We run model-boat sessions at indoor pools and sell boats to the clubs that come. We want a radio-controlled model submarine: a slim dart with a pointed nose, a cockpit canopy and small wings.

1. Twenty boats a year. This is a premium hobby product, but twenty boats have to pay for any tooling.
2. It must fit a travel case of 1,100 x 320 x 160 mm inside, and weigh no more than 2.5 kg when drained.
3. It works in chlorinated fresh water to 2.5 m deep, under radio control all the way down, with no mast or towed float. Everything electrical is sealed to IP68, and the seals pass a 0.3 bar air test that the owner can do.
4. The clubs charge 7.4 V packs. Flat out it may draw 37 W and must run for 0.35 hours. At 1.5 m/s it must run for an hour.
5. It dives, climbs and turns under way. It turns round within a width of 5 m, and leans no more than 20° in a turn at 1.5 m/s.
6. It must also run at the surface without the propeller drawing air.
7. Children handle it. No finger may reach the propeller (IEC 61032, probes 18 and 19).
8. If the signal is lost, the drive stops within a second and the boat comes up by itself. An attendant must be able to stop it by hand, without the radio.
9. It survives meeting the pool wall nose first at 1.5 m/s (allow 500 N), a 20 N knock on any fin, and a 50 N thumb pushed in at the stern.
10. The pack is changed at the poolside with one hand tool.
11. Owners set lift and level themselves, and the setting must hold at every depth.

## Design

**How much of it should be dry?**

The case and the mass limit pull against each other. A dart 1,000 mm long and 100 mm across encloses about 4.6 litres, and the part ahead of the tail alone holds 3.0. If that part were dry, the boat would need more than 3 kg to go under, and the limit is 2.5. So the shell floods, and everything electrical but the aerial goes into one cylinder, 76 mm across and 242 mm long with its caps, which displaces 1.1 litres.

Next is how it dives. A ballast tank lets a boat hover, but 200 cm³ of tank would take 52 mm of a 70 mm bore, plus a pump or piston. Worse, a boat lying heavy with a dead pack stays down. I keep it always about 25 g light and drive it under with speed and planes. When the motor stops, it rises. It can't hover, and it rises slowly: 0.25 N against roughly 0.08 m² of plan area gives 0.08 m/s, or half a minute from 2.5 m.

**Shell and trim**

Twenty boats don't pay for moulds for a hull, so the shell is sintered nylon with a 2 mm wall, sealed and painted. Printing also gives me stator, deck, bosses and ballast beds in the same pieces. The forebody is split at x = 580 (x runs forward from the stern) to suit the printer. The tip alone is moulded, in EPDM rubber, because it has to give. At 1.5 m/s the boat and the water inside it carry ½ x 4.6 x 1.5² = 5.2 J. If the force rises evenly to 500 N, the tip must crush by about 21 mm. It is 65 mm long and hollow.

Soft foam would shrink with depth and change the lift, so the floats are rigid closed-cell XPS, most of them bonded high. Stainless ballast lies low. Together they should put the weight about 8 mm under the buoyancy, an estimate to be confirmed in the water. Five cells in the keel take trim weights of 6.5 g each in water, and three are fitted. A sliding bar, 15 mm each way, levels the boat by about 6°.

**A propeller that breathes only water**

The 40 mm propeller runs inside the stern. Its water enters through slots in the belly, 2,890 mm² in plan against a disc of 1,257 mm². The slots are 4 mm wide, so no finger enters, and what gets in passes the 4.5 mm gaps of the stern guard. A vented hull would feed air to the propeller at the surface. A deck 25 mm above the shaft, a bulkhead and the cylinder's aft cap therefore shut the intake off from the rest, but for a 2 mm gap at the cylinder's upper bracket, which lets trapped air out. The guard's rim bears on a ledge in the duct, which takes the thumb's push.

A 28 mm outrunner of 1,000 rpm/V drives directly. I take 85% of no-load speed: 0.85 x 7.4 x 1,000 = 6,290 rpm. At 5 A it gives 0.0095 x 5 = 0.048 N m, and I estimate the propeller's need at 0.035. That torque would heel the boat: 0.048 against a greatest righting moment of 20 N x 8 mm = 0.16 N m is up to 17°. Four stator vanes, curved to 22°, swirl the water the other way.

The output shaft leaves the cylinder through a 4 x 11 x 6 lip seal backed by a ball bearing. The motor sits on an aluminium mount and seal housing, which carry its heat through the acetal cap to the water. The tail shaft is located by its own water-lubricated acetal bush. A pin in a slotted brass cup joins the two shafts and slides as the nylon grows, so no thrust reaches the motor.

**Steering round a shaft**

The propeller shaft lies where the fins' stocks would cross. Each pair of fins therefore has two half-length stocks, held in a C-shaped brass yoke that passes round the shaft. Servos in the wet tail would stand in the intake flow and each need sealing. I keep both in the cylinder and bring out two 3 mm ground pushrods through O-rings.

With a 12 mm horn and a 16 mm tiller, a 0.18 N m servo stalls at 0.24 N m on the stock. I count on a third of that, 0.08. The planes carry about 9 N each at full speed. Their mean quarter-chord lies within 1 mm of the stock, so even with the pressure 3 mm behind it they need 2 x 9 x 0.003 = 0.054 N m. The rudder needs an estimated 0.035. The drag of the pushrods' O-rings comes on top, and has to be measured before the 0.08 can be relied on.

The knock sizes the stocks. 20 N at a plane's tip, 97 mm outside the bush, is 1.93 N m, which puts 615 MPa in a 3.175 mm rod. Soft stainless would stay bent, so they are hard 301 spring wire, which yields near 1,000 MPa. A fixed skeg runs ahead of the lower rudder blade and under it.

**The cylinder and what is in it**

The tube is polycarbonate. Extruded bores vary, so each end is bored to 71 mm under a 65 x 3 O-ring, squeezed 20%. Two M3 tie rods hold the caps. If someone pumped in 0.3 bar, they would carry 0.03 MPa x 3,960 mm² = 119 N, or 12 MPa each. The front cap has a knob with a hose barb, so the owner can draw air out with a small hand pump and watch a gauge.

Inside, laser-cut acrylic frames and a tray hang on aluminium spacer tubes, which take the nuts' clamp. The pack must give 5 A x 0.35 h = 1.75 Ah, so 2.2 Ah leaves a fifth in hand. It lies on a stainless plate at the bottom, held between a foam pad and the front cap. Power leads pass the tray to starboard and signal leads to port.

The radio is 40 MHz, since 2.4 GHz dies within centimetres of water. Its 210 mm whip lies in the forebody. A magnet held at the port side starts the boat. One held at the starboard side opens a reed contact in the power switch's gate lead and cuts every drive without the firmware.

**Putting it together**

Shaft, yokes and links go into a printed stern frame on the bench, and into the tail as one. Planes, rudder and intake cover follow. The finished and tested cylinder slides in from the bow: two ribs clock it, the cup finds the pin, and the rods find their adjusters. Then the forebody goes on with three screws. To change the pack, those three come out with one hex key, two knurled nuts are undone by hand, and the cap is pulled. Taking off the whole forebody for every charge is the price of having only one dry space.

**Check against the brief**

The model below still lacks the mesh asked for under 7 and the sprung horns under 9. No boat goes to a club before they are made.

1. Twenty a year: only the rubber tip needs a mould. Not costed: the mould must be quoted, and its price spread over twenty boats.
2. Case: met, at 1,000 x 280 x 140 mm over fins and skeg. Mass: planned at 1.76 kg, but the pieces add up nearer 2.0. Either meets 2.5; to be weighed.
3. IP68, the air test and radio at 2.5 m: to be tested. The shaft seal's lip faces the water, so air from inside may lift it before 0.3 bar is reached. Instead of pumping air in, the owner must draw 0.3 bar of vacuum at the barb and watch a gauge, which loads the seals as the water does. Chlorinated water: not shown. A stainless plate is screwed to the aluminium seal housing on the wet side, where the aluminium may corrode. A long soak of all wet parts must show whether the plate and its stainless screws have to be insulated or the housing made of another metal.
4. 7.4 V: met. 37 W rests on the propeller's estimated torque and is to be tested; at that draw, 0.35 h is met by the sum above. An hour at 1.5 m/s needs an average under 1.8 A, if a fifth is to stay in hand; to be tested.
5. Dive and climb: at full speed the planes' 2 x 9 N, 0.21 m behind the centre of buoyancy, tilt the boat with 3.8 N m against a righting moment of at most 0.16, but its path is to be tested. Turn: 1.9 m radius, leaning about 15° at 1.5 m/s, both estimates to be tested. Flat out with full helm it may lean 35°, so drivers must ease the helm.
6. No air at the surface: to be tested.
7. Fingers: gaps of 4.5 and 4 mm, to be tried with both probes after painting. Probe 19 is 5.6 mm thick, and guard gaps of 5.5 mm would stop it by only 0.1 mm, less than a print's tolerance. At 4.5 mm the guard has 12% less open area, at some cost in thrust. Long hair: missed. It could still be drawn in through the slots, and I have no full answer to that yet. The firmware cuts every drive when a tangle raises the pack's current 2 A above what the same throttle draws with the boat held still, and only the starting magnet brings them back. The slots also need a fine mesh, removable with a tool because the key to the pushrods' clamps passes through two of them. Where it can lie has to be worked out, since the rudder's root passes 1.3 mm from the shell, and so has the flow that it will cost. Cut-out and mesh must both be proved on a tress of long hair.
8. Hand stop: by the magnet, once the boat is within reach; that it works the contact through shell and tube is to be tested. The one-second stop rests on firmware and is to be tested, as is the rise.
9. Knock on a fin: missed. The stocks stand it by the sum, but a plane's tip lies about 17 mm behind its stock, so the knock also twists it with 0.34 N m, more than the servo's 0.24. Both servos need sprung horns that yield between 0.08 and 0.24 N m at the stock; whether they fit over the tray has to be worked out. Servo gears, blades, skeg, nose and guard: to be tested.
10. Pack change: met, with one key.
11. Trim: about 20 g lighter or 13 g heavier, and 6° of pitch. Met by sum; holding it at depth is to be tested. Seven cells, all filled, would take 4 x 6.5 = 26 g more and use up the 25 g of lift, and the boat would no longer rise, so there are five. All filled, they leave 25 - 2 x 6.5 = 12 g of lift, which still carries a pack 5% (6 g) over its 125 g. That three weights do leave 25 g is to be checked in the water on each boat.

design.py (build123d, millimetres) builds the pieces and their assembly, and ends with product, the parts list, where each made piece names the folder of its shop programs. Its other words: bodies: what moves as one, the first standing still; joins: how the copies of a body hold; joints: a tree, each at 0 in the pose drawn; loops: pins that close a linkage; cables: drawn only; order: each copy with the way it comes from, and how far; show: about six seconds of the product at work; yearly: how many are made in a year; spec: the ratings, loads, sizes and flows of such a product; drives: what moves each axis; balances: it walks, flies, swims or balances. Part 1 of 4:

FILE: design.py
"""Dart-shaped radio-controlled submarine: a flooded shell round one dry cylinder, with planes, rudder and a shrouded propeller."""

import math
from functools import cache

from build123d import *


# Hull. x runs from the stern to the tip; y and z are measured from the propeller shaft.
LENGTH = 1000
WALL = 2
JOINT_X, SEAM_X, TIP_X = 280, 580, 935  # the seam halves the forebody for the printer
TAIL_ROWS = [(0, 22.5), (4, 24.6), (12, 27), (25, 30), (40, 32.7), (65, 36.3), (100, 40.4), (140, 44), (180, 46.7), (230, 49), (JOINT_X, 50)]  # x, radius
FORE_ROWS = [(JOINT_X, 50, 0), (340, 49, 0.3), (400, 47.3, 1.5), (460, 45.3, 3.2), (520, 43.2, 5), (580, 40.9, 6.7), (640, 38.2, 7.8),
             (700, 34.4, 7.2), (760, 29.2, 4.7), (820, 23.6, 2.2), (880, 18.3, 0.7), (940, 13.6, 0)]  # x, radius, rise of the centre
TIP_ROWS = [(0, 14), (40, 10.5), (55, 7.6), (62, 4.6), (LENGTH - TIP_X, 1)]  # from its shoulder, radius
TIP_PLUG_D, TIP_PLUG_L, TIP_CORE_D, TIP_CORE_END = 20, 14, 13, 42
SPIGOT_D, SPIGOT_L, SPIGOT_BORE, PRINT_PLAY = 94, 20, 89, 0.3
SEAM_SPIGOT_D, SEAM_SPIGOT_L, GLUE_GAP, KEY_W = 75, 12, 0.3, 4
HULL_SCREW_X, HULL_SCREW_R, HULL_SCREW_ANGLES = 267, 49.4, (0, 120, 240)  # angles about the shaft, from the top
INSERT_D, INSERT_L, INSERT_SEAT_R = 4, 4, 46.95
SPOT_D, M2_CLEAR, M3_CLEAR, M4_CLEAR = 7, 2.2, 3.4, 4.5
SINK_D = 6.72  # ISO 10642 M3
VENTS = [(362, 40, 2), (368, 12, 1.5), (486, 0, 4), (488, 19, 1.5), (511, 19, 1.5), (533, 19, 1.5), (600, 0, 2), (600, 17, 2), (690, 82, 2)]  # x, angle to each side, diameter
FLOOD_W, FLOOD_L, FLOODS = 6, 22, [(222, 12), (312, 22), (352, 22), (392, 22), (700, 0), (770, 0), (840, 0)]  # x, y to each side
TAIL_VENT_W, TAIL_VENT_L, TAIL_VENT_XS = 8, 14, (196, 254)  # the main vents, at the high points; a wet one holds back under 3 mm of head
AIR_WAY_W, AIR_WAY_Z, BOSS_TONGUE_W = 10, 37, 11  # an open way runs along the crown from the hatch to the tail's vent, and passes both sides of the top screw

# Intake chamber: a deck, a bulkhead and the cylinder's aft cap shut it off from the vented hull, so that the propeller draws no air
DECK_Z, DECK_HOLLOW_X, DECK_NOTCH_L, BULKHEAD_T = 25, 66, 5, 5
INLET_W = 4  # narrower than the guard's gaps, so that no finger enters and what is drawn in passes out; the slots are short, so that their bars are stiff
SHELL_INLETS = [(58, 79, (0, 6, 12, 18)), (62, 79, (24,)), (81, 103, (12, 18, 24)), (179, 197, (16, 22, 28))]  # from, to, y to each side
COVER_INLETS = [(133, 148, (0, 6)), (124, 148, (12, 18, 24)), (150, 172, (0, 6, 12)), (163, 172, (18, 24))]
KEY_HOLE_D = 4  # in the port flank, for the key that clamps the rudder's stocks
GUIDE_X, GUIDE_FLARE_L, GUIDE_FLARE = 178, 8, 3.5  # two ribs clock the cylinder by its lower bracket before shaft and rods meet
COVER_X, COVER_END, COVER_ANGLE, COVER_BEAM_L = 107.5, 175, 45, 15  # its edges lie at this angle from the keel
COVER_SCREW_ROWS, COVER_SCREW_ANGLE = [(116, 41.4), (156, 44.6)], 35  # x, radius of the seat
COVER_PAD_T, LUG_W, LUG_L, LUG_T = 3.4, 9, 19, 5.5

# Canopy and hatch
SILL_ROWS = [(605, 58), (660, 58), (715, 53), (770, 42), (830, 20)]  # x, angle from the top to the sill
HATCH_X, HATCH_RAKE, FRAME_X, FRAME_W, CANOPY_END = 619, 22, 661, 6, 820
PANE_T, PANE_GAP, LEDGE_W, COAMING_T = 1.5, 0.4, 3.2, 3.6
MAGNET_D, MAGNET_H, MAGNET_X, MAGNET_Y, MAGNET_Z = 4, 2, 641, 20, 30
NICK_L, NICK_W, NICK_R, SOCKET_GAP = 7, 16, 2, 0.2  # a notch in the hatch's aft edge vents the bow and takes a nail; room for epoxy round the magnets

# Planes and rudder: rows are distance from the shaft, leading edge and trailing edge from the stock, thickness
PLANE_X, RUDDER_X, PLANE_RANGE, RUDDER_RANGE = 130, 92, 25, 35  # the stocks lie just ahead of the blades' centres of pressure
PLANE_ROWS = [(40, 21, -27, 8), (140, -11, -23, 2.6)]
LOWER_RUDDER_ROWS = [(32, 14, -36, 8), (63, 12.5, -32, 6.5)]  # two small blades, nearly alike, so that helm hardly heels the boat
UPPER_RUDDER_ROWS = [(32, 14, -36, 8), (55, 12.5, -32, 6.5)]
SKEG_ROWS = [(36, 37, -59, 11), (68, 30, -62, 9), (85, -14, -64, 5)]  # fixed; it runs ahead of the lower blade and under it, and takes the knocks
TRAILING_T, ROOT_GAP, HEEL_GAP, HEEL_R = 0.9, 1.3, 1.5, 3
AXIS_Z = SKEG_ROWS[-1][0]
STOCK_D, STOCK_START, STOCK_L, SHORT_STOCK_L = 25.4 / 8, 8, 54, 44  # 1/8 inch spring wire
STOCK_FLAT, STOCK_NOTCH, STOCK_KEY_FLAT, STOCK_KEY_L, STOCK_GAP, STOCK_END = 1.2, 5, 0.9, 7, 0.1, 0.6  # flats are measured from the axis
PLANE_SEAT, RUDDER_SEAT, ROOT_PLAY = 42.4, 38.7, 0.2  # faces under the bushes' flanges
BUSH_D, BUSH_BORE, BUSH_L, BUSH_FLANGE_D, BUSH_FLANGE_T, BOSS_D = 6, 3.25, 10, 8, 1, 11
PRESS = 0.06  # interference of the acetal bushes, which are also knurled

# Yokes and linkages
TILLER = 16  # also the pushrods' distance from both middle planes
YOKE_T, YOKE_GAP, YOKE_END, YOKE_HUB, YOKE_HEEL, YOKE_BORE, LEAD_IN = 6, 7, 17, 4, 5.5, 3.2, 0.5
TRUNNION_D, TRUNNION_L = 5.6, 3
YOKE_BRIDGE, YOKE_BRIDGE_T, YOKE_SCREW_Y, YOKE_R, TILLER_T = 8.5, 4, 12, 2.5, 5
BALL_D, BALL_H, SOCKET_L, SOCKET_DEPTH = 4.8, 6, 14, 9
ROD_D, ROD_PLAY, ROD_X, ROD_L = 3, 0.04, 178, 64
ADJUSTER_W, ADJUSTER_H, ADJUSTER_L, ADJUSTER_BODY, TONGUE_T = 6, 10, 18.5, 10.5, 3.5
ADJUSTER_PIN, ADJUSTER_SCREW, ADJUSTER_DEPTH, ADJUSTER_MOUTH, ROD_ENTRY = 15, 4, 6.7, 5.2, 7  # the rod stops on the drill's cone, so that its length repeats
OUTER_FACE_X, INNER_FACE_X = ROD_X + ROD_ENTRY, ROD_X + ROD_L - ROD_ENTRY
OUTER_PIN_X, INNER_PIN_X = OUTER_FACE_X - ADJUSTER_PIN, INNER_FACE_X + ADJUSTER_PIN
LINK_RODS = {"Plane link rod": 25, "Rudder link rod": 65, "Servo link rod": 40}

# Stern frame: shaft, yokes, links and adjusters are put into it on the bench, and go into the tail as one
SLEEVE_D, SLEEVE_BORE, SLEEVE_PLUG_D, SLEEVE_PLUG_L, FAIRING_L, WEB_T = 8, 5.4, 10, 5, 7, 2.4
BELL_X, BELL_END, BELL_D, BELL_BORE = 176, 196, 14.5, 11.5  # shrouds the coupling, and leads its cup in
CHEEK_D, CHEEK_T, CHEEK_SLOT, ARM_BACK, ARM_W = 10.5, 3, 6.4, 7.3, 4.5  # the slots hold the yokes' trunnions within 0.4 of the stocks' axes
CHEEK_FACE = YOKE_END + PRINT_PLAY
BOSS_END = CHEEK_FACE + CHEEK_T + 0.5
TROUGH_X, TROUGH_L, TROUGH_H, TROUGH_WALL, TROUGH_PLAY, TROUGH_BRIDGE = 166, 26, 5, 1.6, 0.5, 8  # the adjusters lie in them until the rods lift them clear
HANGER_X, HANGER_Y, HANGER_D, HANGER_Z, HANGER_PAD_T, HANGER_PAD_W = 163, 8, 9, 21, 4, 7  # two bosses under the deck, and the pad that is screwed to them

# Propeller and shafts
DUCT_D, DUCT_L, FLARE_X = 43, 26, 54
PROP_D, PROP_PITCH, PROP_HUB_D, PROP_HUB_L, PROP_X, PROP_TAP = 40, 36, 9, 17, 24, 12.5
SHAFT_D, SHAFT_PLAY, SHAFT_FLAT, FLAT_L, SHAFT_THREAD_L = 4, 0.08, 1.6, 5, 15.7
TAIL_SHAFT_X, TAIL_SHAFT_END, OUTPUT_SHAFT_END = 13, 186.5, 231.5
NUT_M2_H, NUT_M3_H, LOCK_NUT_H, NUT_M4_H, WASHER_M3_T, WASHER_T, END_PLAY = 1.6, 2.4, 4, 3.2, 0.5, 0.8, 0.1
TAIL_BUSH_D, TAIL_BUSH_L, TAIL_BUSH_FLANGE_D, TAIL_BUSH_FLANGE_T, TAIL_BUSH_MOUTH = 8, 26, 10, 1.5, 0.8
STATOR_X = PROP_X + NUT_M4_H + 2 * WASHER_T + END_PLAY + TAIL_BUSH_FLANGE_T
STATOR_D, STATOR_L, VANE_T, VANES = 13, TAIL_BUSH_L - 0.5, 2.4, 4
VANE_L, VANE_ANGLE = 21, 22  # the vanes curve to this angle and swirl the water against the propeller, so that its torque doesn't heel the boat
GUARD_X, GUARD_L, GUARD_D, GUARD_RINGS, GUARD_RING_T, GUARD_BARS, GUARD_BAR_T = 7, 7, 42.5, 3, 1.3, 4, 2
GUARD_GAP, GUARD_LEDGE = 4.5, 1  # no gap passes a child's finger (IEC 61032 probes 18 and 19); the rim bears on a ledge in the duct
GUARD_SCREW_ANGLES, GUARD_SCREW_R, GUARD_INSERT_R, GUARD_INSERT_D, GUARD_INSERT_L, GUARD_BOSS_D = (135, 225), 23.2, 21.15, 3, 3, 6.6
SHAFT_CLIP, POST_CLIP, CLIP_PLAY = (3.2, 7, 0.6), (6, 12, 0.7), 0.05  # DIN 6799: groove, outside, thickness
CLIP_X = STATOR_X + TAIL_BUSH_L + END_PLAY + 2 * WASHER_T  # the tail bush alone locates the tail shaft, between this clip and the propeller's nut
HUB_END, HUB_BORE = 65, SLEEVE_PLUG_D + 0.4  # the stator's hub runs on over clip and washers, and takes the stern frame's plug
DRIVE_PIN_X, DRIVE_PIN_D, DRIVE_PIN_L, DRIVE_PIN_WALL = 183.5, 1.5, 8, 0.3  # ISO 8752; it slides 2.5 each way in the cup, and heat and swell need 1
CUP_X, CUP_D, CUP_L, CUP_BORE, CUP_DEPTH, CUP_SLOT_W, CUP_SLOT_L, CUP_VEE = 178, 9, 19, 4.1, 11, 2, 9, 2.9
STUB_D, STUB_FLAT, STUB_CONE_L = 3, 1.1, 2  # the output shaft's wet end and its flat pass through the seal's lip untouched, and a 14 degree cone opens the lip
OUTPUT_SHAFT_X, STUB_L = CUP_X + CUP_DEPTH, CUP_L - CUP_DEPTH
COUPLER_D, COUPLER_L, COUPLER_GAP, COUPLER_SCREWS = 11.5, 16, 3.5, (4, 12)
SEAL_D, SEAL_W, BEARING_D, BEARING_W, SHAFT_WAY_D = 11, 6, 9, 4, 7.5  # lip seal 4 x 11 x 6, bearing 684
PLATE_D, PLATE_T, PLATE_BORE, PLATE_PCD, PLATE_ARM_W, PLATE_EYE = 25, 1.5, 7.6, 18, 11, 4
HOUSING_D, HOUSING_FLANGE_T, SLIP = 26, 2, 0.05
HOUSING_GROOVE_D, HOUSING_GROOVE_W, HOUSING_GROOVE_AT = 22.8, 2.7, 11.5  # for an O-ring 22 x 2, squeezed 20%
MOUNT_D, MOUNT_BORE, MOUNT_L, MOUNT_T, MOUNT_FLANGE_D, MOUNT_PCD, MOUNT_WINDOW, MOUNT_EYE = 29, 26, 25, 3, 41, 35, 12, 8
MOTOR_D, MOTOR_L, MOTOR_BASE_T, MOTOR_SHAFT_L = 28, 28, 3.5, 12
MOTOR_BOSS_D, MOTOR_BOSS_L = MOUNT_EYE - 0.02, 2  # centres the motor in the mount's reamed eye
MOTOR_HOLES = [(9.5, 0), (-9.5, 0), (0, 8), (0, -8)]  # the 16 x 19 face of 28 mm outrunners

# Dry cylinder
CAP_X, CAP_FLANGE, AFT_SPIGOT_L, FRONT_SPIGOT_L, PILOT_L = 200, 6, 11, 11, 2
TUBE_D, TUBE_BORE, TUBE_L, TUBE_LEAD_IN = 76, 70, 230, (0.7, 2)
LAND_D, LAND_L = 71, 12  # the extruded tube is bored to size under both O-rings
CAP_SPIGOT_D, GROOVE_D, GROOVE_W, GROOVE_AT = 70.7, 66.2, 4, 4  # for an O-ring 65 x 3, squeezed 20%
DRY_X, FRONT_X = CAP_X + CAP_FLANGE + AFT_SPIGOT_L, CAP_X + 2 * CAP_FLANGE + TUBE_L
FRONT_HOLLOW_D, TAP_DEPTH, TAP_DRILL_DEPTH = 44, 8, 9
GLAND_L, GLAND_FLANGE_D, GLAND_FLANGE_T = 8, 8, 1
ROD_SEAL_D, ROD_SEAL_W = 5.5, 2  # for an O-ring 3 x 1.5, squeezed 15%
TIE_Y, TIE_ENTRY, TIE_L = 28, 7, 230
SEAL_NUT_D, SEAL_NUT_L, SEAL_NUT_SHANK_D, SEAL_NUT_SHANK_L, SEAL_NUT_DEPTH, SEAL_NUT_DRILL_DEPTH = 12, 8, 7.9, 7, 10, 11.5
NUT_SEAT_D, NUT_SEAT_L, NUT_GROOVE_D, NUT_GROOVE_W, NUT_GROOVE_AT = 8, 8, 5.6, 2, -5.5  # for an O-ring 5.5 x 1.5, squeezed 20% whether the nut is tight or not
KNOB_NECK_D, KNOB_NECK_L, KNOB_D, KNOB_T = 10, 12, 16, 4  # knob and hose barb are turned on the front cap itself, so that nothing there can work loose
BARB_D, BARB_L, BARB_NOSE_L, BARB_BORE, KNOB_BORE, HOSE_BORE, HOSE_D, HOSE_L = 4.8, 12, 4, 2, 4, 4, 7, 30
POST_AT, POST_D, POST_L, POST_STEM_L, POST_GROOVE_AT, POTTING_GAP = (0, 14), 10, 9, 9, -4, 0.1  # its stem seals like a sealing nut's shank
AERIAL_L, AERIAL_D, AERIAL_ROOT_D, AERIAL_ROOT_L, AERIAL_PIN_L, AERIAL_PLUG_L = 210, 2, 5, 7, 7, 12
BRACKET_T, BRACKET_W, BRACKET_L, BRACKET_FOOT, BRACKET_HOLE_R, BRACKET_PITCH = 3, 18, 25, 21, 26, 8
BRACKET_TOP, BRACKET_SCREW_X, BRACKET_SCREW_R = 37, 181, 46
SADDLE_X, SADDLE_T, SADDLE_BORE, SADDLE_SCREW_R, SADDLE_NOTCH_D = 246, 8, 77, 49, 11
FRONT_SADDLE_X, FRONT_SADDLE_T = 420, 8
RAIL_X, RAIL_RAMP_L, RAIL_T = 304, 14, 1.6  # four rails bed the crown foam, and keep the cylinder off it all the way to the front saddle

# Chassis and electrics
SHEET_T, FRAME_D, FRAME_TOP, CHASSIS_X, CHASSIS_L, TAB_PLAY = 4, 68.8, 5, 280, 128, 0.3
SPACER_TUBE_D, SPACER_TUBE_BORE, SPACER_TUBE_HOLE = 5, 3.4, 5.2
SPACER_TUBE_L = CHASSIS_L + 2 * SHEET_T + 1  # longer than the chassis, so that the nuts clamp the tubes and no acrylic
WINDOW_Y, WINDOW_W, WINDOW_FLOOR, WINDOW_H = -4, 24, -24, 14
TRAY_W, TRAY_TOP, TRAY_TAB_W, TRAY_TAB_Y = 50, -2, 7, 19.5
KEEL_PLATE_W, KEEL_PLATE_T, KEEL_PLATE_TOP, KEEL_TAB_W = 28, 3, -27, 12
SERVO_X, SERVO_Y, HORN = 304, 7, 12
SERVO_L, SERVO_W, SERVO_EARS, SERVO_EAR_T, SERVO_PITCH, SERVO_UP, SERVO_DOWN, SERVO_AX = 22.8, 12.2, 32.3, 2.5, 27.8, 6.8, 15.9, 6.1
SERVO_MID = SERVO_AX - SERVO_L / 2
HORN_TOP, HORN_T = 15, 2.5
PACK_L, PACK_W, PACK_H, BAY_W = 86, 34, 19, 35
PACK_END = FRONT_X - CAP_FLANGE - FRONT_SPIGOT_L  # the pack slides in from the bow, and a foam pad presses it against the front cap
PAD_T, PAD_H, PAD_SQUEEZE, PAD_LIP_L, PAD_LIP_T = 10, 20, 2, 14, 2.8
STOP_T, STOP_W, STOP_BACK, STOP_LEG, STOP_FLARE = 8, 48, 5, 22, (6, 2.5)
STOP_X = PACK_END - PACK_L + PAD_SQUEEZE - PAD_T
BALANCE_AT, BALANCE_L, BALANCE_W, BALANCE_H = (414, 9), 8, 8, 4
ESC_X, ESC_L, ESC_W, ESC_H = 289, 32, 18, 7.5
RECEIVER_AT, RECEIVER_W, RECEIVER_H, RECEIVER_T, WING_Y, WING_TOP = (13.5, 12), 17, 26, 10, 4, 17
BOARD_X, BOARD_L, BOARD_W, BOARD_T, SPACER_H = 369, 70, 46, 1.6, 5  # the board's screws end inside the tray, clear of the pack
BOARD_HOLES = [(-31.5, 19.5), (31.5, 19.5), (-31.5, -3), (31.5, 3)]
BOARD_TOP = TRAY_TOP + SPACER_H + BOARD_T
PACK_PADS, PACK_PAD_PITCH, PACK_PAD_HOLE = (23.5, -7.5), 6, 2.15  # the pack's socket hangs on a lead from here, and is drawn out of the tube to be unplugged
LEAD_SOCKET, POWER_SOCKET = (18.5, -17.5, 0), (-24, -15.5, 180)  # the pack's, as stowed on the board, and the speed controller's: middle of the pins, way of the mouth
XT30_W, MR30_W, MR30_PITCH, MOTOR_SOCKET_X = 10.2, 13.4, 3.5, 281
XT30_PITCH, XT30_HOLE, XH_PITCH, PLUG_GRIP = 5, 1.9, 2.5, 0.04
SIGNAL_SOCKETS = [(-28.5, 9, 90), (-21.5, 9, 90), (-14.5, 9, 90)]  # rudder servo, plane servo, speed controller
RECEIVER_SOCKET = (22.5, 12, 90)

# Trim: under water the boat lies level with 25 g of lift, its weight 8 mm under its buoyancy
BALLAST_X, BALLAST_L, BALLAST_W, BALLAST_H, BALLAST_Z, BALLAST_PITCH, BALLAST_SCREW_Z = 504, 65, 25, 10, -31.5, 40, -34.5
BALLAST_SLIDE = 15
KEEL_BAR_X, KEEL_BAR_L, KEEL_BAR_W, KEEL_BAR_T, KEEL_BAR_R, KEEL_BAR_PITCH = 342, 108, 26, 4, 8, 98  # under the centre of buoyancy
KEEL_BAR_TOP, KEEL_PAD_TOP, KEEL_PAD_RAMP = -44.2, -38.8, 6
TRIM_L, TRIM_W, TRIM_T, TRIM_PITCH, TRIM_CELLS, TRIM_FITTED = 10.5, 22, 4, 12.5, 5, 3  # each weight takes 6.5 g of lift, and with every cell filled the boat still rises
FLOAT_GRADE = "rigid closed-cell XPS 500, 40 kg/m3, crush strength 500 kPa"
FOAM_X, FOAM_T, FOAM_Z, FOAM_R, FOAM_SLICES = 560, 20, 21, 38.5, 2
TAIL_FOAM_X, TAIL_FOAM_R, TAIL_FOAM_GROOVE, TAIL_FOAM_SLICES = 134, 41.2, 10, 2
SIDE_FOAM_X, SIDE_FOAM_Y, SIDE_FOAM_FOOT = 137, 24, -20
ARCH_R, ARCH_BORE_R, ARCH_FOOT, ARCH_SLICES = 44.8, 38.6, -4, 2
CROWN_R, CROWN_BORE_R, CROWN_RISE, CROWN_FOOT, CROWN_SLICES = 44.2, 39.1, 2, 20, 5

FROM_BASE = (Align.CENTER, Align.CENTER, Align.MIN)
FROM_TOP = (Align.CENTER, Align.CENTER, Align.MAX)
MERIDIAN = Plane.XY.rotated((-15, 0, 0))  # a plane through the shaft, clear of all bosses


def between(rows, x, column=1):
    """A column of a table of stations, read at x."""
    a, b = next((a, b) for a, b in zip(rows, rows[1:]) if x <= b[0])
    return a[column] + (b[column] - a[column]) * (x - a[0]) / (b[0] - a[0])


def rise(x):
    return between(FORE_ROWS, x, 2)


def ahead(x, y=0, z=0):
    """A place whose z points to the bow and whose y is up."""
    return Plane((x, y, z), x_dir=(0, 1, 0), z_dir=(1, 0, 0)).location


def astern(x, y=0, z=0):
    """A place whose z points to the stern and whose y is up."""
    return Plane((x, y, z), x_dir=(0, -1, 0), z_dir=(-1, 0, 0)).location


def radial(x, angle, r, z=0):
    """A place r from the hull's middle whose z points outward, at an angle from the top."""
    return Pos(x, 0, z) * Rot(angle, 0, 0) * Pos(0, 0, r)


def circle_of(pcd, count, start=0):
    return [(pcd / 2 * math.cos(a), pcd / 2 * math.sin(a)) for a in (math.radians(start + k * 360 / count) for k in range(count))]


def section(points):
    """The half section of a turned piece, from (radius, z) points."""
    with BuildSketch(Plane.XZ) as sketch:
        Polygon(*points, align=None)
    return sketch.sketch


def blind_hole(d, depth):
    """A drilled hole with its point, going down from z = 0."""
    with BuildPart() as hole:
        revolve(section([(0, 0), (0, -depth - 0.3 * d), (d / 2, -depth), (d / 2, 0)]), Axis.Z)
    return hole.part


def tapped_hole(d, pitch, thread, depth):
    with BuildPart() as hole:
        add(blind_hole(d - pitch, depth))
        Cylinder(d / 2, thread, align=FROM_TOP)
    return hole.part


def stretch(x0, x1):
    """All that lies between two stations."""
    return Solid.make_box(x1 - x0, 200, 200, Plane((x0, -100, -100)))


# ---------------------------------------------------------------- shell

@cache
def fore_body(inset=0):
    """The forebody's skin, or a surface that far inside it."""
    return Solid.make_loft([Wire.make_circle(r - inset, Plane((x, 0, z), x_dir=(0, 0, -1), z_dir=(1, 0, 0))) for x, r, z in FORE_ROWS])


def tail_body():
    with BuildPart() as body:
        with BuildSketch(MERIDIAN):
            with BuildLine():
                skin = Spline(*TAIL_ROWS)
                Polyline(skin @ 1, (JOINT_X, 0), (0, 0), skin @ 0)
            make_face()
        revolve(axis=Axis.X)
    return body.part


@cache
def sill_wedge(inset):
    """The wedge over the hull's middle whose flanks are the canopy's sills."""
    wires = []
    for x, angle in SILL_ROWS:
        a = math.radians(angle)
        apex = Vector(x, 0, rise(x) + inset / math.sin(a))
        wires.append(Wire.make_polygon([apex, *(apex + Vector(0, side * math.sin(a), math.cos(a)) * 100 for side in (1, -1))]))
    return Solid.make_loft(wires)


def pane_room(which, inset):
    """The room of the hatch or the canopy, from the hull's middle outward."""
    top = between(FORE_ROWS, HATCH_X) + rise(HATCH_X)
    aft = lambda z: (HATCH_X + inset + (top - z) * math.tan(math.radians(HATCH_RAKE)), z)
    hatch_end, canopy_start = FRAME_X - FRAME_W / 2 - inset, FRAME_X + FRAME_W / 2 + inset
    side = {"hatch": [aft(0), (hatch_end, 0), (hatch_end, top + 5), aft(top + 5)],
            "canopy": [(canopy_start, 0), (CANOPY_END - inset, 0), (CANOPY_END - inset, top + 5), (canopy_start, top + 5)]}[which]
    with BuildPart() as room:
        with BuildSketch(Plane.XZ):
            Polygon(*side, align=None)
        extrude(amount=60, both=True)
        add(sill_wedge(inset), mode=Mode.INTERSECT)
    return room.part


def each_side(value):
    return sorted({value, -value})


def vents_and_floods(x0, x1):
    """Air leaves by the vents above, water enters by the slots below."""
    with BuildPart() as holes:
        for x, angle, d in VENTS:
            if x0 < x < x1:
                with Locations(*[radial(x, a, between(FORE_ROWS, x), rise(x)) for a in each_side(angle)]):
                    Cylinder(d / 2, 10)
        with BuildSketch():
            with Locations(*[(x, side) for x, y in FLOODS if x0 < x < x1 for side in each_side(y)]):
                SlotOverall(FLOOD_L, FLOOD_W)
        extrude(amount=-60)
    return holes.part


def inlets(rows):
    with BuildPart() as slots:
        with BuildSketch(Plane.XY.offset(-15)):
            for x0, x1, ys in rows:
                with Locations(*[((x0 + x1) / 2, side) for y in ys for side in each_side(y)]):
                    SlotOverall(x1 - x0, INLET_W)
        extrude(amount=-40)
    return slots.part


def air_way(x0, x1, floor, roof=60):
    """The open strip along the crown."""
    return Solid.make_box(x1 - x0, AIR_WAY_W, roof - floor, Plane((x0, -AIR_WAY_W / 2, floor)))


def hatch_notch():
    with BuildPart() as notch:
        with BuildSketch(Plane((HATCH_X, 0, MAGNET_Z))):
            RectangleRounded(2 * NICK_L, NICK_W, NICK_R)
        extrude(amount=30)
    return notch.part


def cover_room(inset):
    """The wedge about the keel that the intake cover fills."""
    a = math.radians(COVER_ANGLE)
    apex = -inset / math.sin(a)
    with BuildPart() as room:
        with BuildSketch(Plane.YZ.offset(COVER_X + inset)):
            Polygon((0, apex), *[(side * 100 * math.sin(a), apex - 100 * math.cos(a)) for side in (-1, 1)], align=None)
        extrude(amount=COVER_END - COVER_X - 2 * inset)
    return room.part


STOCK_SEATS = [(PLANE_X, -90, PLANE_SEAT), (PLANE_X, 90, PLANE_SEAT), (RUDDER_X, 180, RUDDER_SEAT), (RUDDER_X, 0, RUDDER_SEAT)]
SADDLE_SCREW_X = SADDLE_X + SADDLE_T / 2
TAIL_SCREWS = ([(HULL_SCREW_X, a, HULL_SCREW_R) for a in HULL_SCREW_ANGLES] + [(SADDLE_SCREW_X, a, SADDLE_SCREW_R) for a in (90, 270)]
               + [(BRACKET_SCREW_X, a, BRACKET_SCREW_R) for a in (0, 180)])
COVER_SCREWS = [(x, 180 + a, r) for x, r in COVER_SCREW_ROWS for a in each_side(COVER_SCREW_ANGLE)]
LUG_FACES = [radial(x, a, r - COVER_PAD_T) * Rot(0, 0, 180 * (a < 180)) for x, a, r in COVER_SCREWS]  # y points to the keel
HANGERS = [(HANGER_X, y, HANGER_Z) for y in each_side(HANGER_Y)]
SOCKET_R, DECK_TOP = SPIGOT_D / 2 + PRINT_PLAY, DECK_Z + WALL


def tail_room():
    """Duct, bellmouth, and the socket for saddle and spigot"""
    duct_r, ledge_x = DUCT_D / 2, GUARD_X + GUARD_L / 2
    lining = [(x, r - WALL) for x, r in TAIL_ROWS if FLARE_X < x < SADDLE_X]
    with BuildPart() as room:
        with BuildSketch(MERIDIAN):
            with BuildLine():
                Polyline(lining[-1], (SADDLE_X - 3, SOCKET_R - 2), (SADDLE_X, SOCKET_R - 2), (SADDLE_X, SOCKET_R), (JOINT_X - 1, SOCKET_R),
                         (JOINT_X + 1, SOCKET_R + 1.2), (JOINT_X + 1, 0), (-1, 0), (-1, duct_r),
                         (ledge_x, duct_r), (ledge_x, duct_r - GUARD_LEDGE), (ledge_x + 1, duct_r - GUARD_LEDGE), (ledge_x + 3, duct_r), (DUCT_L, duct_r))
                Spline((DUCT_L, duct_r), lining[0], tangents=[(1, 0), (1, 0.13)])
                Spline(*lining)
            make_face()
        revolve(axis=Axis.X)
    return room.part


def intake_walls():
    """The deck, and the bulkhead that rings the aft cap. Air under the deck leaves by the notch for the upper bracket."""
    deck_end, bore_r = CAP_X - PRINT_PLAY, TUBE_D / 2 + PRINT_PLAY
    with BuildPart() as walls:
        with Locations(ahead(deck_end)):
            Cylinder(60, BULKHEAD_T, align=FROM_BASE)
            Cylinder(bore_r, BULKHEAD_T, align=FROM_BASE, mode=Mode.SUBTRACT)
        with Locations(astern(deck_end + BULKHEAD_T)):
            Cone(bore_r + 1.5, bore_r, BULKHEAD_T / 2, align=FROM_BASE, mode=Mode.SUBTRACT)
        split(bisect_by=Plane.XY.offset(DECK_TOP), keep=Keep.BOTTOM)
        with BuildSketch(Plane.XZ):
            Polygon((DUCT_L, DECK_Z), (deck_end, DECK_Z), (deck_end, DECK_TOP), (DECK_HOLLOW_X, DECK_TOP), (DECK_HOLLOW_X, 60), (DUCT_L, 60), align=None)
        extrude(amount=50, both=True)
        with Locations((CAP_X, 0, DECK_Z)):
            Box(2 * DECK_NOTCH_L, BRACKET_W + 2 * PRINT_PLAY, WALL, align=FROM_BASE, mode=Mode.SUBTRACT)
        with Locations(*HANGERS):
            Cylinder(HANGER_D / 2, DECK_Z - HANGER_Z, align=FROM_BASE)
        with BuildSketch(Plane.XY.offset(BRACKET_T - BRACKET_TOP)):  # ribs that clock the cylinder
            flank = [(GUIDE_X, BRACKET_W / 2 + PRINT_PLAY), (deck_end - GUIDE_FLARE_L, BRACKET_W / 2 + PRINT_PLAY), (deck_end, BRACKET_W / 2 + PRINT_PLAY + GUIDE_FLARE)]
            Polygon(*flank, *[(x, y + WALL) for x, y in flank[::-1]], align=None)
            mirror(about=Plane.XZ)
        extrude(amount=20, dir=(0, 0, -1))
    return walls.part


def make_tail_shell():
    camber = VANE_L * math.tan(math.radians(VANE_ANGLE / 2))
    with BuildPart() as room:
        add(tail_room())
        with Locations(ahead(STATOR_X)):  # the stator's hub and vanes stay standing in it
            Cylinder(STATOR_D / 2, HUB_END - STATOR_X, align=FROM_BASE, mode=Mode.SUBTRACT)
        for k in range(VANES):
            with BuildSketch(Plane(radial(STATOR_X + STATOR_L / 2, 45 + k * 360 / VANES, 0))):
                with BuildLine(mode=Mode.PRIVATE):
                    middle = TangentArc((VANE_L / 2, camber / 2), (-VANE_L / 2, -camber / 2), tangent=(-1, 0))
                SlotArc(middle, VANE_T)
            extrude(amount=40, mode=Mode.SUBTRACT)
        add(intake_walls(), mode=Mode.SUBTRACT)
        for x, a, r in STOCK_SEATS:  # so do the bosses for the stocks' bushes
            with Locations(radial(x, a, BOSS_END)):
                Cylinder(BOSS_D / 2, r + 2 - BOSS_END, align=FROM_BASE, mode=Mode.SUBTRACT)
        with Locations(*[radial(BRACKET_SCREW_X, a, BRACKET_TOP) for a in (0, 180)]):  # and the posts on which the cap's brackets bear
            Cone(3.5, 4.5, 1, align=FROM_BASE, mode=Mode.SUBTRACT)
            with Locations((0, 0, 1)):
                Cylinder(4.5, 11, align=FROM_BASE, mode=Mode.SUBTRACT)
        with Locations(*[face * Pos(0, (LUG_W - LUG_L) / 2, -LUG_T) for face in LUG_FACES]):  # and the lugs for the cover
            Box(LUG_W, LUG_L, 2 * LUG_T, align=FROM_BASE, mode=Mode.SUBTRACT)
    with BuildPart() as opening:  # through it a straight key reaches the stern frame's screws and the planes' yoke
        add(cover_room(0))
        with Locations(*[face * Pos(0, (LUG_W - LUG_L) / 2, 0) for face in LUG_FACES]):
            Box(LUG_W, LUG_L, LUG_T, align=FROM_TOP, mode=Mode.SUBTRACT)
    with BuildPart() as shell:
        add(tail_body())
        add(room.part, mode=Mode.SUBTRACT)
        add(opening.part, mode=Mode.SUBTRACT)
        with Locations(*LUG_FACES):
            Cylinder(INSERT_D / 2, LUG_T, align=FROM_TOP, mode=Mode.SUBTRACT)
        add(inlets(SHELL_INLETS), mode=Mode.SUBTRACT)
        add(vents_and_floods(0, JOINT_X), mode=Mode.SUBTRACT)
        with Locations(ahead(STATOR_X)):
            Cylinder(TAIL_BUSH_D / 2, STATOR_L, align=FROM_BASE, mode=Mode.SUBTRACT)
            Cone(TAIL_BUSH_D / 2 + 0.4, TAIL_BUSH_D / 2, 0.4, align=FROM_BASE, mode=Mode.SUBTRACT)
        with Locations(ahead(HUB_END)):
            Cylinder(HUB_BORE / 2, HUB_END - STATOR_X - STATOR_L, align=FROM_TOP, mode=Mode.SUBTRACT)
            Cone(HUB_BORE / 2, HUB_BORE / 2 + LEAD_IN, LEAD_IN, align=FROM_TOP, mode=Mode.SUBTRACT)
        with Locations(*HANGERS):
            Cylinder(INSERT_D / 2, DECK_TOP - HANGER_Z, align=FROM_BASE, mode=Mode.SUBTRACT)
        with Locations(*[radial(RUDDER_X, -90, TILLER, z) for z in each_side(YOKE_SCREW_Y)]):
            Cylinder(KEY_HOLE_D / 2, 30, align=FROM_BASE, mode=Mode.SUBTRACT)
        for x, a, r in STOCK_SEATS:
            with Locations(radial(x, a, r)):
                Cylinder(BUSH_FLANGE_D / 2 + 0.3, 3, align=FROM_BASE, mode=Mode.SUBTRACT)
                Cylinder(BUSH_D / 2, r - BOSS_END, align=FROM_TOP, mode=Mode.SUBTRACT)
                Cone(BUSH_D / 2, BUSH_D / 2 + 0.4, 0.4, align=FROM_TOP, mode=Mode.SUBTRACT)
        with Locations(*[radial(*seat) for seat in TAIL_SCREWS]):
            Cylinder(SPOT_D / 2, 3, align=FROM_BASE, mode=Mode.SUBTRACT)
            Cylinder(M3_CLEAR / 2, 12, align=FROM_TOP, mode=Mode.SUBTRACT)
        with Locations(*[radial(GUARD_X, a, GUARD_SCREW_R) for a in GUARD_SCREW_ANGLES]):
            Cylinder(2.2, 5, align=FROM_BASE, mode=Mode.SUBTRACT)
            Cylinder(M2_CLEAR / 2, 3, align=FROM_TOP, mode=Mode.SUBTRACT)
        with BuildSketch(Plane.XY.offset(AIR_WAY_Z)):
            with Locations(*[(x, 0) for x in TAIL_VENT_XS]):
                SlotOverall(TAIL_VENT_L, TAIL_VENT_W)
        extrude(amount=20, mode=Mode.SUBTRACT)
        with Locations(radial(JOINT_X - SPIGOT_L + 4, 180, SOCKET_R - 0.7)):  # key that clocks the forebody
            Box(6, KEY_W, 3)
    return shell.part


def make_intake_cover():
    """A grille in the tail's belly, which carries the skeg."""
    with BuildPart() as room:
        add(tail_room())
        with Locations(*LUG_FACES):  # pads under the screws
            Cylinder(LUG_W / 2, COVER_PAD_T, align=FROM_BASE, mode=Mode.SUBTRACT)
        with Locations((COVER_X, 0, -SKEG_ROWS[0][0])):  # beam under the skeg's root
            Box(2 * COVER_BEAM_L, 60, 10, align=FROM_TOP, mode=Mode.SUBTRACT)
    with BuildPart() as skeg:
        add(Solid.make_loft([Location((RUDDER_X, 0, 0), (-90, 0, 0)) * foil(*row) for row in SKEG_ROWS]))
        with BuildSketch(Plane.XZ):  # room for the lower blade
            with Locations((COVER_X + PRINT_PLAY, -LOWER_RUDDER_ROWS[-1][0] - HEEL_GAP)):
                RectangleRounded(COVER_X, AXIS_Z, HEEL_R, align=(Align.MAX, Align.MIN))
        extrude(amount=10, both=True, mode=Mode.SUBTRACT)
    with BuildPart() as cover:
        add(tail_body())
        add(cover_room(PRINT_PLAY), mode=Mode.INTERSECT)
        add(room.part, mode=Mode.SUBTRACT)
        add(inlets(COVER_INLETS), mode=Mode.SUBTRACT)
        add(skeg.part)
        with Locations(*[radial(*seat) for seat in COVER_SCREWS]):
            Cylinder(SPOT_D / 2, 3, align=FROM_BASE, mode=Mode.SUBTRACT)
            Cylinder(M3_CLEAR / 2, COVER_PAD_T, align=FROM_TOP, mode=Mode.SUBTRACT)
    return cover.part


KEEL_SCREW_XS = (KEEL_BAR_X - KEEL_BAR_PITCH / 2, KEEL_BAR_X + KEEL_BAR_PITCH / 2)
BALLAST_SCREW_XS = (BALLAST_X - BALLAST_PITCH / 2, BALLAST_X + BALLAST_PITCH / 2)


def foam_rails():
    """Two ledges under the crown foam's feet, and two ribs that wall the air way. Their edges lie on the saddle's bore, with a ramp aft."""
    length, bore_r = FRONT_SADDLE_X + FRONT_SADDLE_T - RAIL_X, SADDLE_BORE / 2
    with BuildPart() as rails:
        with BuildSketch(Plane.YZ.offset(RAIL_X)):
            with Locations((0, CROWN_FOOT)):
                Rectangle(100, RAIL_T, align=(Align.CENTER, Align.MAX))
                with GridLocations(AIR_WAY_W + RAIL_T, 1, 2, 1):
                    Rectangle(RAIL_T, 35, align=(Align.CENTER, Align.MIN))
        extrude(amount=length)
        with Locations(ahead(RAIL_X)):
            Cylinder(bore_r, length, align=FROM_BASE, mode=Mode.SUBTRACT)
            Cone(SPIGOT_D / 2, bore_r, RAIL_RAMP_L, align=FROM_BASE, mode=Mode.SUBTRACT)
    return rails.part


def make_mid_hull():
    start = JOINT_X - SPIGOT_L
    with BuildPart() as fittings:
        with Locations(ahead(FRONT_SADDLE_X)):  # front saddle, with ways for air and water
            Cylinder(50, FRONT_SADDLE_T, align=FROM_BASE)
            Cylinder(SADDLE_BORE / 2, FRONT_SADDLE_T, align=FROM_BASE, mode=Mode.SUBTRACT)
            Cone(SADDLE_BORE / 2 + 3, SADDLE_BORE / 2, FRONT_SADDLE_T / 2, align=FROM_BASE, mode=Mode.SUBTRACT)
        with Locations(*[radial(FRONT_SADDLE_X, a, SADDLE_BORE / 2) for a in range(0, 360, 90)]):
            Box(3 * FRONT_SADDLE_T, 40, 30, mode=Mode.SUBTRACT)
        with BuildSketch(Plane.XZ):  # pad for the keel bar, with a ramp for the cylinder
            aft, front = KEEL_BAR_X - KEEL_BAR_L / 2 - KEEL_PAD_RAMP, KEEL_BAR_X + KEEL_BAR_L / 2 + WALL
            Polygon((aft, -60), (front, -60), (front, KEEL_PAD_TOP), (aft + KEEL_PAD_RAMP, KEEL_PAD_TOP), (aft, KEEL_PAD_TOP - KEEL_PAD_RAMP), align=None)
        extrude(amount=KEEL_BAR_W / 2 + PRINT_PLAY + WALL, both=True)
        with Locations((BALLAST_X, 0, BALLAST_Z)):  # bed on which the ballast slides
            Box(BALLAST_PITCH + 2 * BALLAST_SLIDE + 14, BALLAST_W - 4, 15, align=FROM_TOP)
        with Locations((FOAM_X + WALL / 2, 0, FOAM_Z)):  # web that carries the foam
            Box(WALL, 100, 40, align=FROM_BASE)
        add(air_way(FOAM_X, FOAM_X + WALL, AIR_WAY_Z), mode=Mode.SUBTRACT)
        add(foam_rails())
    with BuildPart() as passes:  # air passes through the spigot on both sides of the top screw
        with Locations(*[(start - 1, y, CROWN_FOOT) for y in each_side((BOSS_TONGUE_W + AIR_WAY_W) / 2)]):
            Box(SPIGOT_L + 5, AIR_WAY_W, 40, align=(Align.MIN, Align.CENTER, Align.MIN))
        with Locations(ahead(start)):
            Cylinder(SOCKET_R, 3 * SPIGOT_L, mode=Mode.INTERSECT)
    with BuildPart() as hull:
        add(fore_body() & stretch(JOINT_X, SEAM_X))
        with Locations(ahead(start)):
            Cylinder(SPIGOT_D / 2, SPIGOT_L, align=FROM_BASE)
        chamfer(hull.edges().sort_by(Axis.X)[0], 1)
        with Locations(ahead(SEAM_X, 0, rise(SEAM_X))):
            Cylinder(SEAM_SPIGOT_D / 2, SEAM_SPIGOT_L, align=FROM_BASE)
        chamfer(hull.edges().sort_by(Axis.X)[-1], 0.6)
        add((fore_body(WALL) & stretch(JOINT_X + 3, SEAM_X - 3)) - fittings.part, mode=Mode.SUBTRACT)
        with Locations(ahead(start)):
            Cylinder(SPIGOT_BORE / 2, SPIGOT_L + 4, align=FROM_BASE, mode=Mode.SUBTRACT)
        with Locations(ahead(SEAM_X - 5, 0, rise(SEAM_X))):
            Cylinder(SEAM_SPIGOT_D / 2 - WALL, SEAM_SPIGOT_L + 5, align=FROM_BASE, mode=Mode.SUBTRACT)
        add(passes.part, mode=Mode.SUBTRACT)
        add(air_way(SEAM_X - 5, SEAM_X + SEAM_SPIGOT_L, AIR_WAY_Z, rise(SEAM_X) + SEAM_SPIGOT_D / 2 + GLUE_GAP), mode=Mode.SUBTRACT)
        with Locations(*[radial(HULL_SCREW_X, a, INSERT_SEAT_R - INSERT_L - 2) for a in HULL_SCREW_ANGLES]):  # bosses for the inserts, which lie flush
            Cylinder(4.5, INSERT_L + 1, align=FROM_BASE)
            Cylinder(INSERT_D / 2, INSERT_L + 3, align=FROM_BASE, mode=Mode.SUBTRACT)
        with Locations(radial(start, 180, SPIGOT_D / 2), radial(SEAM_X + SEAM_SPIGOT_L, 180, SEAM_SPIGOT_D / 2, rise(SEAM_X))):  # notches for the keys
            Box(16, KEY_W + 2 * PRINT_PLAY, 8, mode=Mode.SUBTRACT)
        for width, depth in ((M4_CLEAR, 5), (8.6, -10)):  # slots for the ballast's screws and their heads
            with BuildSketch(Plane.XY.offset(BALLAST_SCREW_Z)):
                with Locations(*[(x, 0) for x in BALLAST_SCREW_XS]):
                    SlotCenterToCenter(2 * BALLAST_SLIDE, width)
            extrude(amount=depth, mode=Mode.SUBTRACT)
        with BuildSketch(Plane((KEEL_BAR_X, 0, KEEL_BAR_TOP))):  # recess for the keel bar
            RectangleRounded(KEEL_BAR_L + 2 * PRINT_PLAY, KEEL_BAR_W + 2 * PRINT_PLAY, KEEL_BAR_R + PRINT_PLAY)
        extrude(amount=-10, mode=Mode.SUBTRACT)
        with Locations((KEEL_BAR_X, 0, KEEL_BAR_TOP)):  # cells for the trim weights, each with a way for air
            with GridLocations(TRIM_PITCH, 1, TRIM_CELLS, 1):
                Box(TRIM_L + 2 * PRINT_PLAY, TRIM_W + 2 * PRINT_PLAY, TRIM_T + 0.2, align=FROM_BASE, mode=Mode.SUBTRACT)
                Cylinder(3, KEEL_PAD_TOP - KEEL_BAR_TOP, align=FROM_BASE, mode=Mode.SUBTRACT)
        with Locations(*[(x, 0, KEEL_BAR_TOP) for x in KEEL_SCREW_XS]):
            Cylinder(INSERT_D / 2, KEEL_PAD_TOP - KEEL_BAR_TOP, align=FROM_BASE, mode=Mode.SUBTRACT)
        add(vents_and_floods(JOINT_X, SEAM_X), mode=Mode.SUBTRACT)
    return hull.part


MAGNET_PLACES = [(MAGNET_X, side * MAGNET_Y, MAGNET_Z) for side in (1, -1)]


def make_nose_hull():
    room_x = SEAM_X + SEAM_SPIGOT_L + 1
    coaming = (sill_wedge(-LEDGE_W) & stretch(HATCH_X - LEDGE_W, CANOPY_END + LEDGE_W)) - fore_body(COAMING_T) - hatch_notch()
    with BuildPart() as lugs:  # for the hatch's magnets
        with Locations(*[(x, math.copysign(abs(y) + 6, y), z) for x, y, z in MAGNET_PLACES]):
            Box(9, 21, 4.5, align=FROM_TOP)
        add(fore_body(PANE_T + 1), mode=Mode.INTERSECT)
    with BuildPart() as hull:
        add(fore_body() & stretch(SEAM_X, TIP_X))
        add((fore_body(WALL) & stretch(room_x, TIP_X - TIP_PLUG_L - WALL)) - coaming, mode=Mode.SUBTRACT)
        for which in ("hatch", "canopy"):
            add(pane_room(which, 0) - fore_body(PANE_T + 0.05), mode=Mode.SUBTRACT)  # rebate
            add(pane_room(which, LEDGE_W), mode=Mode.SUBTRACT)  # opening
        add(pane_room("hatch", 0) & hatch_notch(), mode=Mode.SUBTRACT)
        add(lugs.part)
        with Locations(*MAGNET_PLACES):
            Cylinder(MAGNET_D / 2 + SOCKET_GAP, MAGNET_H, align=FROM_TOP, mode=Mode.SUBTRACT)
        with Locations(ahead(SEAM_X, 0, rise(SEAM_X))):
            Cylinder(SEAM_SPIGOT_D / 2 + GLUE_GAP, room_x - SEAM_X, align=FROM_BASE, mode=Mode.SUBTRACT)
        with Locations(radial(SEAM_X + SEAM_SPIGOT_L - 3.5, 180, SEAM_SPIGOT_D / 2, rise(SEAM_X))):  # key
            Box(6, KEY_W, 3)
        with Locations(astern(TIP_X)):  # a blind socket: bonded on its floor, the tip's hollow stays dry and its lift constant
            Cylinder(TIP_PLUG_D / 2 + GLUE_GAP, TIP_PLUG_L, align=FROM_BASE, mode=Mode.SUBTRACT)
            Cone(TIP_PLUG_D / 2 + 0.8, TIP_PLUG_D / 2, 0.8, align=FROM_BASE, mode=Mode.SUBTRACT)
        add(vents_and_floods(SEAM_X, TIP_X), mode=Mode.SUBTRACT)
    return hull.part


def make_canopy():
    with BuildPart() as canopy:
        add(pane_room("canopy", PANE_GAP))
        add(fore_body(), mode=Mode.INTERSECT)
        add(fore_body(PANE_T), mode=Mode.SUBTRACT)
    return canopy.part


def make_hatch():
    with BuildPart() as posts:
        with Locations(*MAGNET_PLACES):
            Cylinder(3.8, 20, align=FROM_BASE)
            Cylinder(MAGNET_D / 2 + SOCKET_GAP, MAGNET_H, align=FROM_BASE, mode=Mode.SUBTRACT)
    with BuildPart() as hatch:
        add(pane_room("hatch", PANE_GAP))
        add(fore_body(), mode=Mode.INTERSECT)
        add(fore_body(PANE_T) - posts.part, mode=Mode.SUBTRACT)
        add(hatch_notch(), mode=Mode.SUBTRACT)
    return hatch.part


def tip_outside():
    with BuildPart() as tip:
        with BuildSketch(Plane.XZ):
            with BuildLine():
                way = (-0.05, 1)
                for a, b in zip(TIP_ROWS, TIP_ROWS[1:]):
                    way = TangentArc(a[::-1], b[::-1], tangent=way) % 1
                Polyline(TIP_ROWS[-1][::-1], (0, TIP_ROWS[-1][0]), (0, -TIP_PLUG_L), (TIP_PLUG_D / 2 - 0.8, -TIP_PLUG_L), (TIP_PLUG_D / 2, 2 - TIP_PLUG_L), (TIP_PLUG_D / 2, 0), (TIP_ROWS[0][1], 0))
            make_face()
        revolve(axis=Axis.Z)
    return tip.part


def tip_core():
    """The hollow inside the tip"""
    with BuildPart() as core:
        with BuildSketch(Plane.XZ):
            with BuildLine():
                Polyline((1, TIP_CORE_END + 4), (0, TIP_CORE_END + 4), (0, -TIP_PLUG_L), (TIP_CORE_D / 2, -TIP_PLUG_L), (5, TIP_CORE_END))
                RadiusArc((5, TIP_CORE_END), (1, TIP_CORE_END + 4), -4)
            make_face()
        revolve(axis=Axis.Z)
    return core.part


def make_tip():
    with BuildPart() as tip:
        add(tip_outside())
        add(tip_core(), mode=Mode.SUBTRACT)
    return tip.part


# ---------------------------------------------------------------- planes and rudder

def foil(span, lead, trail, thick, edge=TRAILING_T):
    """A symmetric four-digit section with a blunt trailing edge, square to y."""
    half = lambda s: 5 * thick * (0.2969 * s ** 0.5 - 0.126 * s - 0.3516 * s ** 2 + 0.2843 * s ** 3 - 0.1036 * s ** 4) * (1 - s * edge / thick) + s * edge / 2
    steps = [(k / 8) ** 2 for k in range(9)]
    points = [Vector(lead + (trail - lead) * s, span, side * half(s)) for side, run in ((1, steps[::-1]), (-1, steps[1:])) for s in run]
    return Wire([Edge.make_spline(points, parameters=list(range(len(points)))), Edge.make_line(points[-1], points[0])])

def fin(rows, stock_x, seat, stock_l):
    """A blade about its stock, which is the y axis; the root follows the hull."""
    hub_y, stock_end = seat + BUSH_FLANGE_T + ROOT_PLAY, STOCK_START + stock_l
    with BuildPart() as blade:
        add(Solid.make_loft([foil(*row) for row in rows], ruled=True))
        with BuildSketch():
            with BuildLine():
                root = Spline(*[(x - stock_x, r + ROOT_GAP) for x, r in TAIL_ROWS])
                Polyline(root @ 1, ((root @ 1).X, 0), ((root @ 0).X, 0), root @ 0)
            make_face()
        extrude(amount=10, both=True, mode=Mode.SUBTRACT)
        with BuildSketch(Plane.XZ.offset(-hub_y)):  # hub that bears on the bush's flange
            Circle(3)
        extrude(amount=-2)
        with BuildSketch(Plane.XZ.offset(-hub_y)):  # socket, keyed to the stock's tongue
            Circle(STOCK_D / 2 + STOCK_GAP)
        extrude(amount=hub_y - stock_end + STOCK_KEY_L - 0.5, mode=Mode.SUBTRACT)
        with BuildSketch(Plane.XZ.offset(-hub_y)):
            Circle(STOCK_D / 2 + STOCK_GAP)
            Rectangle(2 * STOCK_D, 2 * (STOCK_KEY_FLAT + STOCK_GAP), mode=Mode.INTERSECT)
        extrude(amount=hub_y - stock_end, mode=Mode.SUBTRACT)
    return blade.part


def make_plane():
    return fin(PLANE_ROWS, PLANE_X, PLANE_SEAT, STOCK_L)


def make_lower_rudder():
    return fin(LOWER_RUDDER_ROWS, RUDDER_X, RUDDER_SEAT, SHORT_STOCK_L)


def make_upper_rudder():
    return fin(UPPER_RUDDER_ROWS, RUDDER_X, RUDDER_SEAT, SHORT_STOCK_L)


def rod(d, length, flats=(), end=0.3):
    """A rod up from z = 0 with chamfered ends; flats (from, to, distance from the axis) face +y."""
    with BuildPart() as bar:
        Cylinder(d / 2, length, align=FROM_BASE)
        chamfer(bar.edges().filter_by(GeomType.CIRCLE), end)
        for z0, z1, flat in flats:
            with Locations((0, flat + d / 2, z0)):
                Box(2 * d, d, z1 - z0, align=FROM_BASE, mode=Mode.SUBTRACT)
    return bar.part


def stock_flats(length):
    notch = YOKE_SCREW_Y - STOCK_START
    return [(notch - STOCK_NOTCH / 2, notch + STOCK_NOTCH / 2, STOCK_FLAT), (length - STOCK_KEY_L, length, STOCK_KEY_FLAT)]


def stock(length):
    """A notch for the yoke's set screw, and a tongue that keys the blade."""
    with BuildPart() as bar:
        add(rod(STOCK_D, length, stock_flats(length), STOCK_END))
        with Locations((0, -STOCK_KEY_FLAT - STOCK_D / 2, length)):
            Box(2 * STOCK_D, STOCK_D, STOCK_KEY_L, align=FROM_TOP, mode=Mode.SUBTRACT)
    return bar.part


def make_half_stock():
    return stock(STOCK_L)


def make_short_stock():
    return stock(SHORT_STOCK_L)


def bush(d, bore, length, flange_d, flange_t, mouth=0.3):
    """A flanged bush: the flange stands on z = 0, the body goes down."""
    r, b = d / 2, bore / 2
    with BuildPart() as part:
        revolve(section([(b, -length + mouth), (b + mouth, -length), (r - 0.3, -length), (r, -length + 0.8), (r, 0), (flange_d / 2, 0),
                         (flange_d / 2, flange_t), (b + 0.3, flange_t), (b, flange_t - 0.3)]), Axis.Z)
    return part.part


def make_stock_bush():
    return bush(BUSH_D + PRESS, BUSH_BORE, BUSH_L, BUSH_FLANGE_D, BUSH_FLANGE_T)


TILLER_FACE, TILLER_TOP, BRIDGE_TOP, TRUNNION_END = TILLER - BALL_H / 2, TILLER + 3, YOKE_BRIDGE + YOKE_BRIDGE_T, YOKE_END + TRUNNION_L
YOKE_OUTLINE = [(-TRUNNION_END, -YOKE_HEEL, 1), (-YOKE_GAP, -YOKE_HEEL, 1), (-YOKE_GAP, YOKE_BRIDGE, YOKE_R), (YOKE_GAP, YOKE_BRIDGE, YOKE_R), (YOKE_GAP, -YOKE_HEEL, 1),
                (TRUNNION_END, -YOKE_HEEL, 1), (TRUNNION_END, YOKE_HUB, 1), (TILLER_FACE, YOKE_HUB, YOKE_R), (TILLER_FACE, TILLER_TOP, 0.5), (TILLER_FACE - TILLER_T, TILLER_TOP, 1),
                (TILLER_FACE - TILLER_T, BRIDGE_TOP, YOKE_R), (-YOKE_GAP - YOKE_BRIDGE_T, BRIDGE_TOP, 3), (-YOKE_GAP - YOKE_BRIDGE_T, YOKE_HUB, YOKE_R), (-TRUNNION_END, YOKE_HUB, 1)]


def rounded(corners):
    """A flat outline from (x, y, corner radius) points."""
    with BuildSketch() as outline:
        Polygon(*[c[:2] for c in corners], align=None)
        for x, y, r in corners:
            if r:
                fillet(outline.vertices().sort_by_distance((x, y, 0))[0], r)
    return outline.sketch


def make_yoke():
    """The stocks lie on x, the tiller points to +y, the set screws come from -y, and the shaft's sleeve passes along z under the bridge."""
    with BuildPart() as yoke:
        with BuildSketch():
            add(rounded(YOKE_OUTLINE))
            Rectangle(2 * YOKE_END, 2 * TRUNNION_END, mode=Mode.INTERSECT)
        extrude(amount=YOKE_T / 2, both=True)
        with Locations(ahead(TRUNNION_END), astern(-TRUNNION_END)):
            Cylinder(TRUNNION_D / 2, TRUNNION_L, align=FROM_TOP)
            Cone(YOKE_BORE / 2, YOKE_BORE / 2 + LEAD_IN, LEAD_IN, align=FROM_TOP, mode=Mode.SUBTRACT)
        with Locations(Plane.YZ):
            Cylinder(YOKE_BORE / 2, 2 * TRUNNION_END, mode=Mode.SUBTRACT)
        with Locations(*[Location((x, 0, 0), (90, 0, 0)) for x in each_side(YOKE_SCREW_Y)]):  # M3
            Cylinder(1.5, YOKE_HEEL, align=FROM_BASE, mode=Mode.SUBTRACT)
        with Locations(Plane((TILLER_FACE, TILLER, 0), z_dir=(1, 0, 0))):  # M2 through
            Cylinder(1, TILLER_T, align=FROM_TOP, mode=Mode.SUBTRACT)
    return yoke.part


ADJUSTER_FLOOR = -BALL_H / 2 - TONGUE_T


def make_rod_adjuster():
    """The pushrod enters along +x at the origin; the ball stands on the tongue, in line with it."""
    with BuildPart() as adjuster:
        with Locations((ADJUSTER_L / 2, 0, ADJUSTER_FLOOR)):
            Box(ADJUSTER_L, ADJUSTER_W, ADJUSTER_H, align=FROM_BASE)
        with Locations((ADJUSTER_BODY, 0, -BALL_H / 2)):
            Box(ADJUSTER_L, ADJUSTER_W, ADJUSTER_H, align=(Align.MIN, Align.CENTER, Align.MIN), mode=Mode.SUBTRACT)
        with Locations(astern(0)):
            add(blind_hole(ROD_D, ADJUSTER_DEPTH), mode=Mode.SUBTRACT)
            Cone(ROD_D / 2, ADJUSTER_MOUTH / 2, (ADJUSTER_MOUTH - ROD_D) / 2, align=FROM_TOP, mode=Mode.SUBTRACT)
        with Locations((ADJUSTER_SCREW, 0)):  # M3 through
            Hole(1.5)
        with Locations((ADJUSTER_PIN, 0)):  # M2 through
            Hole(1)
    return adjuster.part


YOKE_PLACES = [ahead(PLANE_X), Rot(90, 0, 0) * ahead(RUDDER_X)]
TROUGH_FLOOR = TILLER + ADJUSTER_FLOOR - TROUGH_PLAY


def cradle():
    """Two arms with slotted cheeks, in a yoke's own axes; the slots open toward its bridge."""
    with BuildPart() as fork:
        with BuildSketch(Plane.YZ.offset(CHEEK_FACE)):
            Circle(CHEEK_D / 2)
            Polygon((-WEB_T / 2, -ARM_BACK - ARM_W), (WEB_T / 2, -ARM_BACK - ARM_W), (CHEEK_D / 2, 0), (-CHEEK_D / 2, 0), align=None)
            Circle(CHEEK_SLOT / 2, mode=Mode.SUBTRACT)
            Polygon((0, -CHEEK_SLOT / 2), (CHEEK_SLOT / 3, -CHEEK_SLOT / 2), (CHEEK_D, -CHEEK_D / 2), (CHEEK_D, CHEEK_D / 2), (CHEEK_SLOT / 3, CHEEK_SLOT / 2), (0, CHEEK_SLOT / 2),
                    align=None, mode=Mode.SUBTRACT)
        extrude(amount=CHEEK_T, dir=(1, 0, 0))
        mirror(about=Plane.YZ)
        with Locations((0, 0, -ARM_BACK)):
            Box(2 * CHEEK_FACE, WEB_T, ARM_W, align=FROM_TOP)
    return fork.part
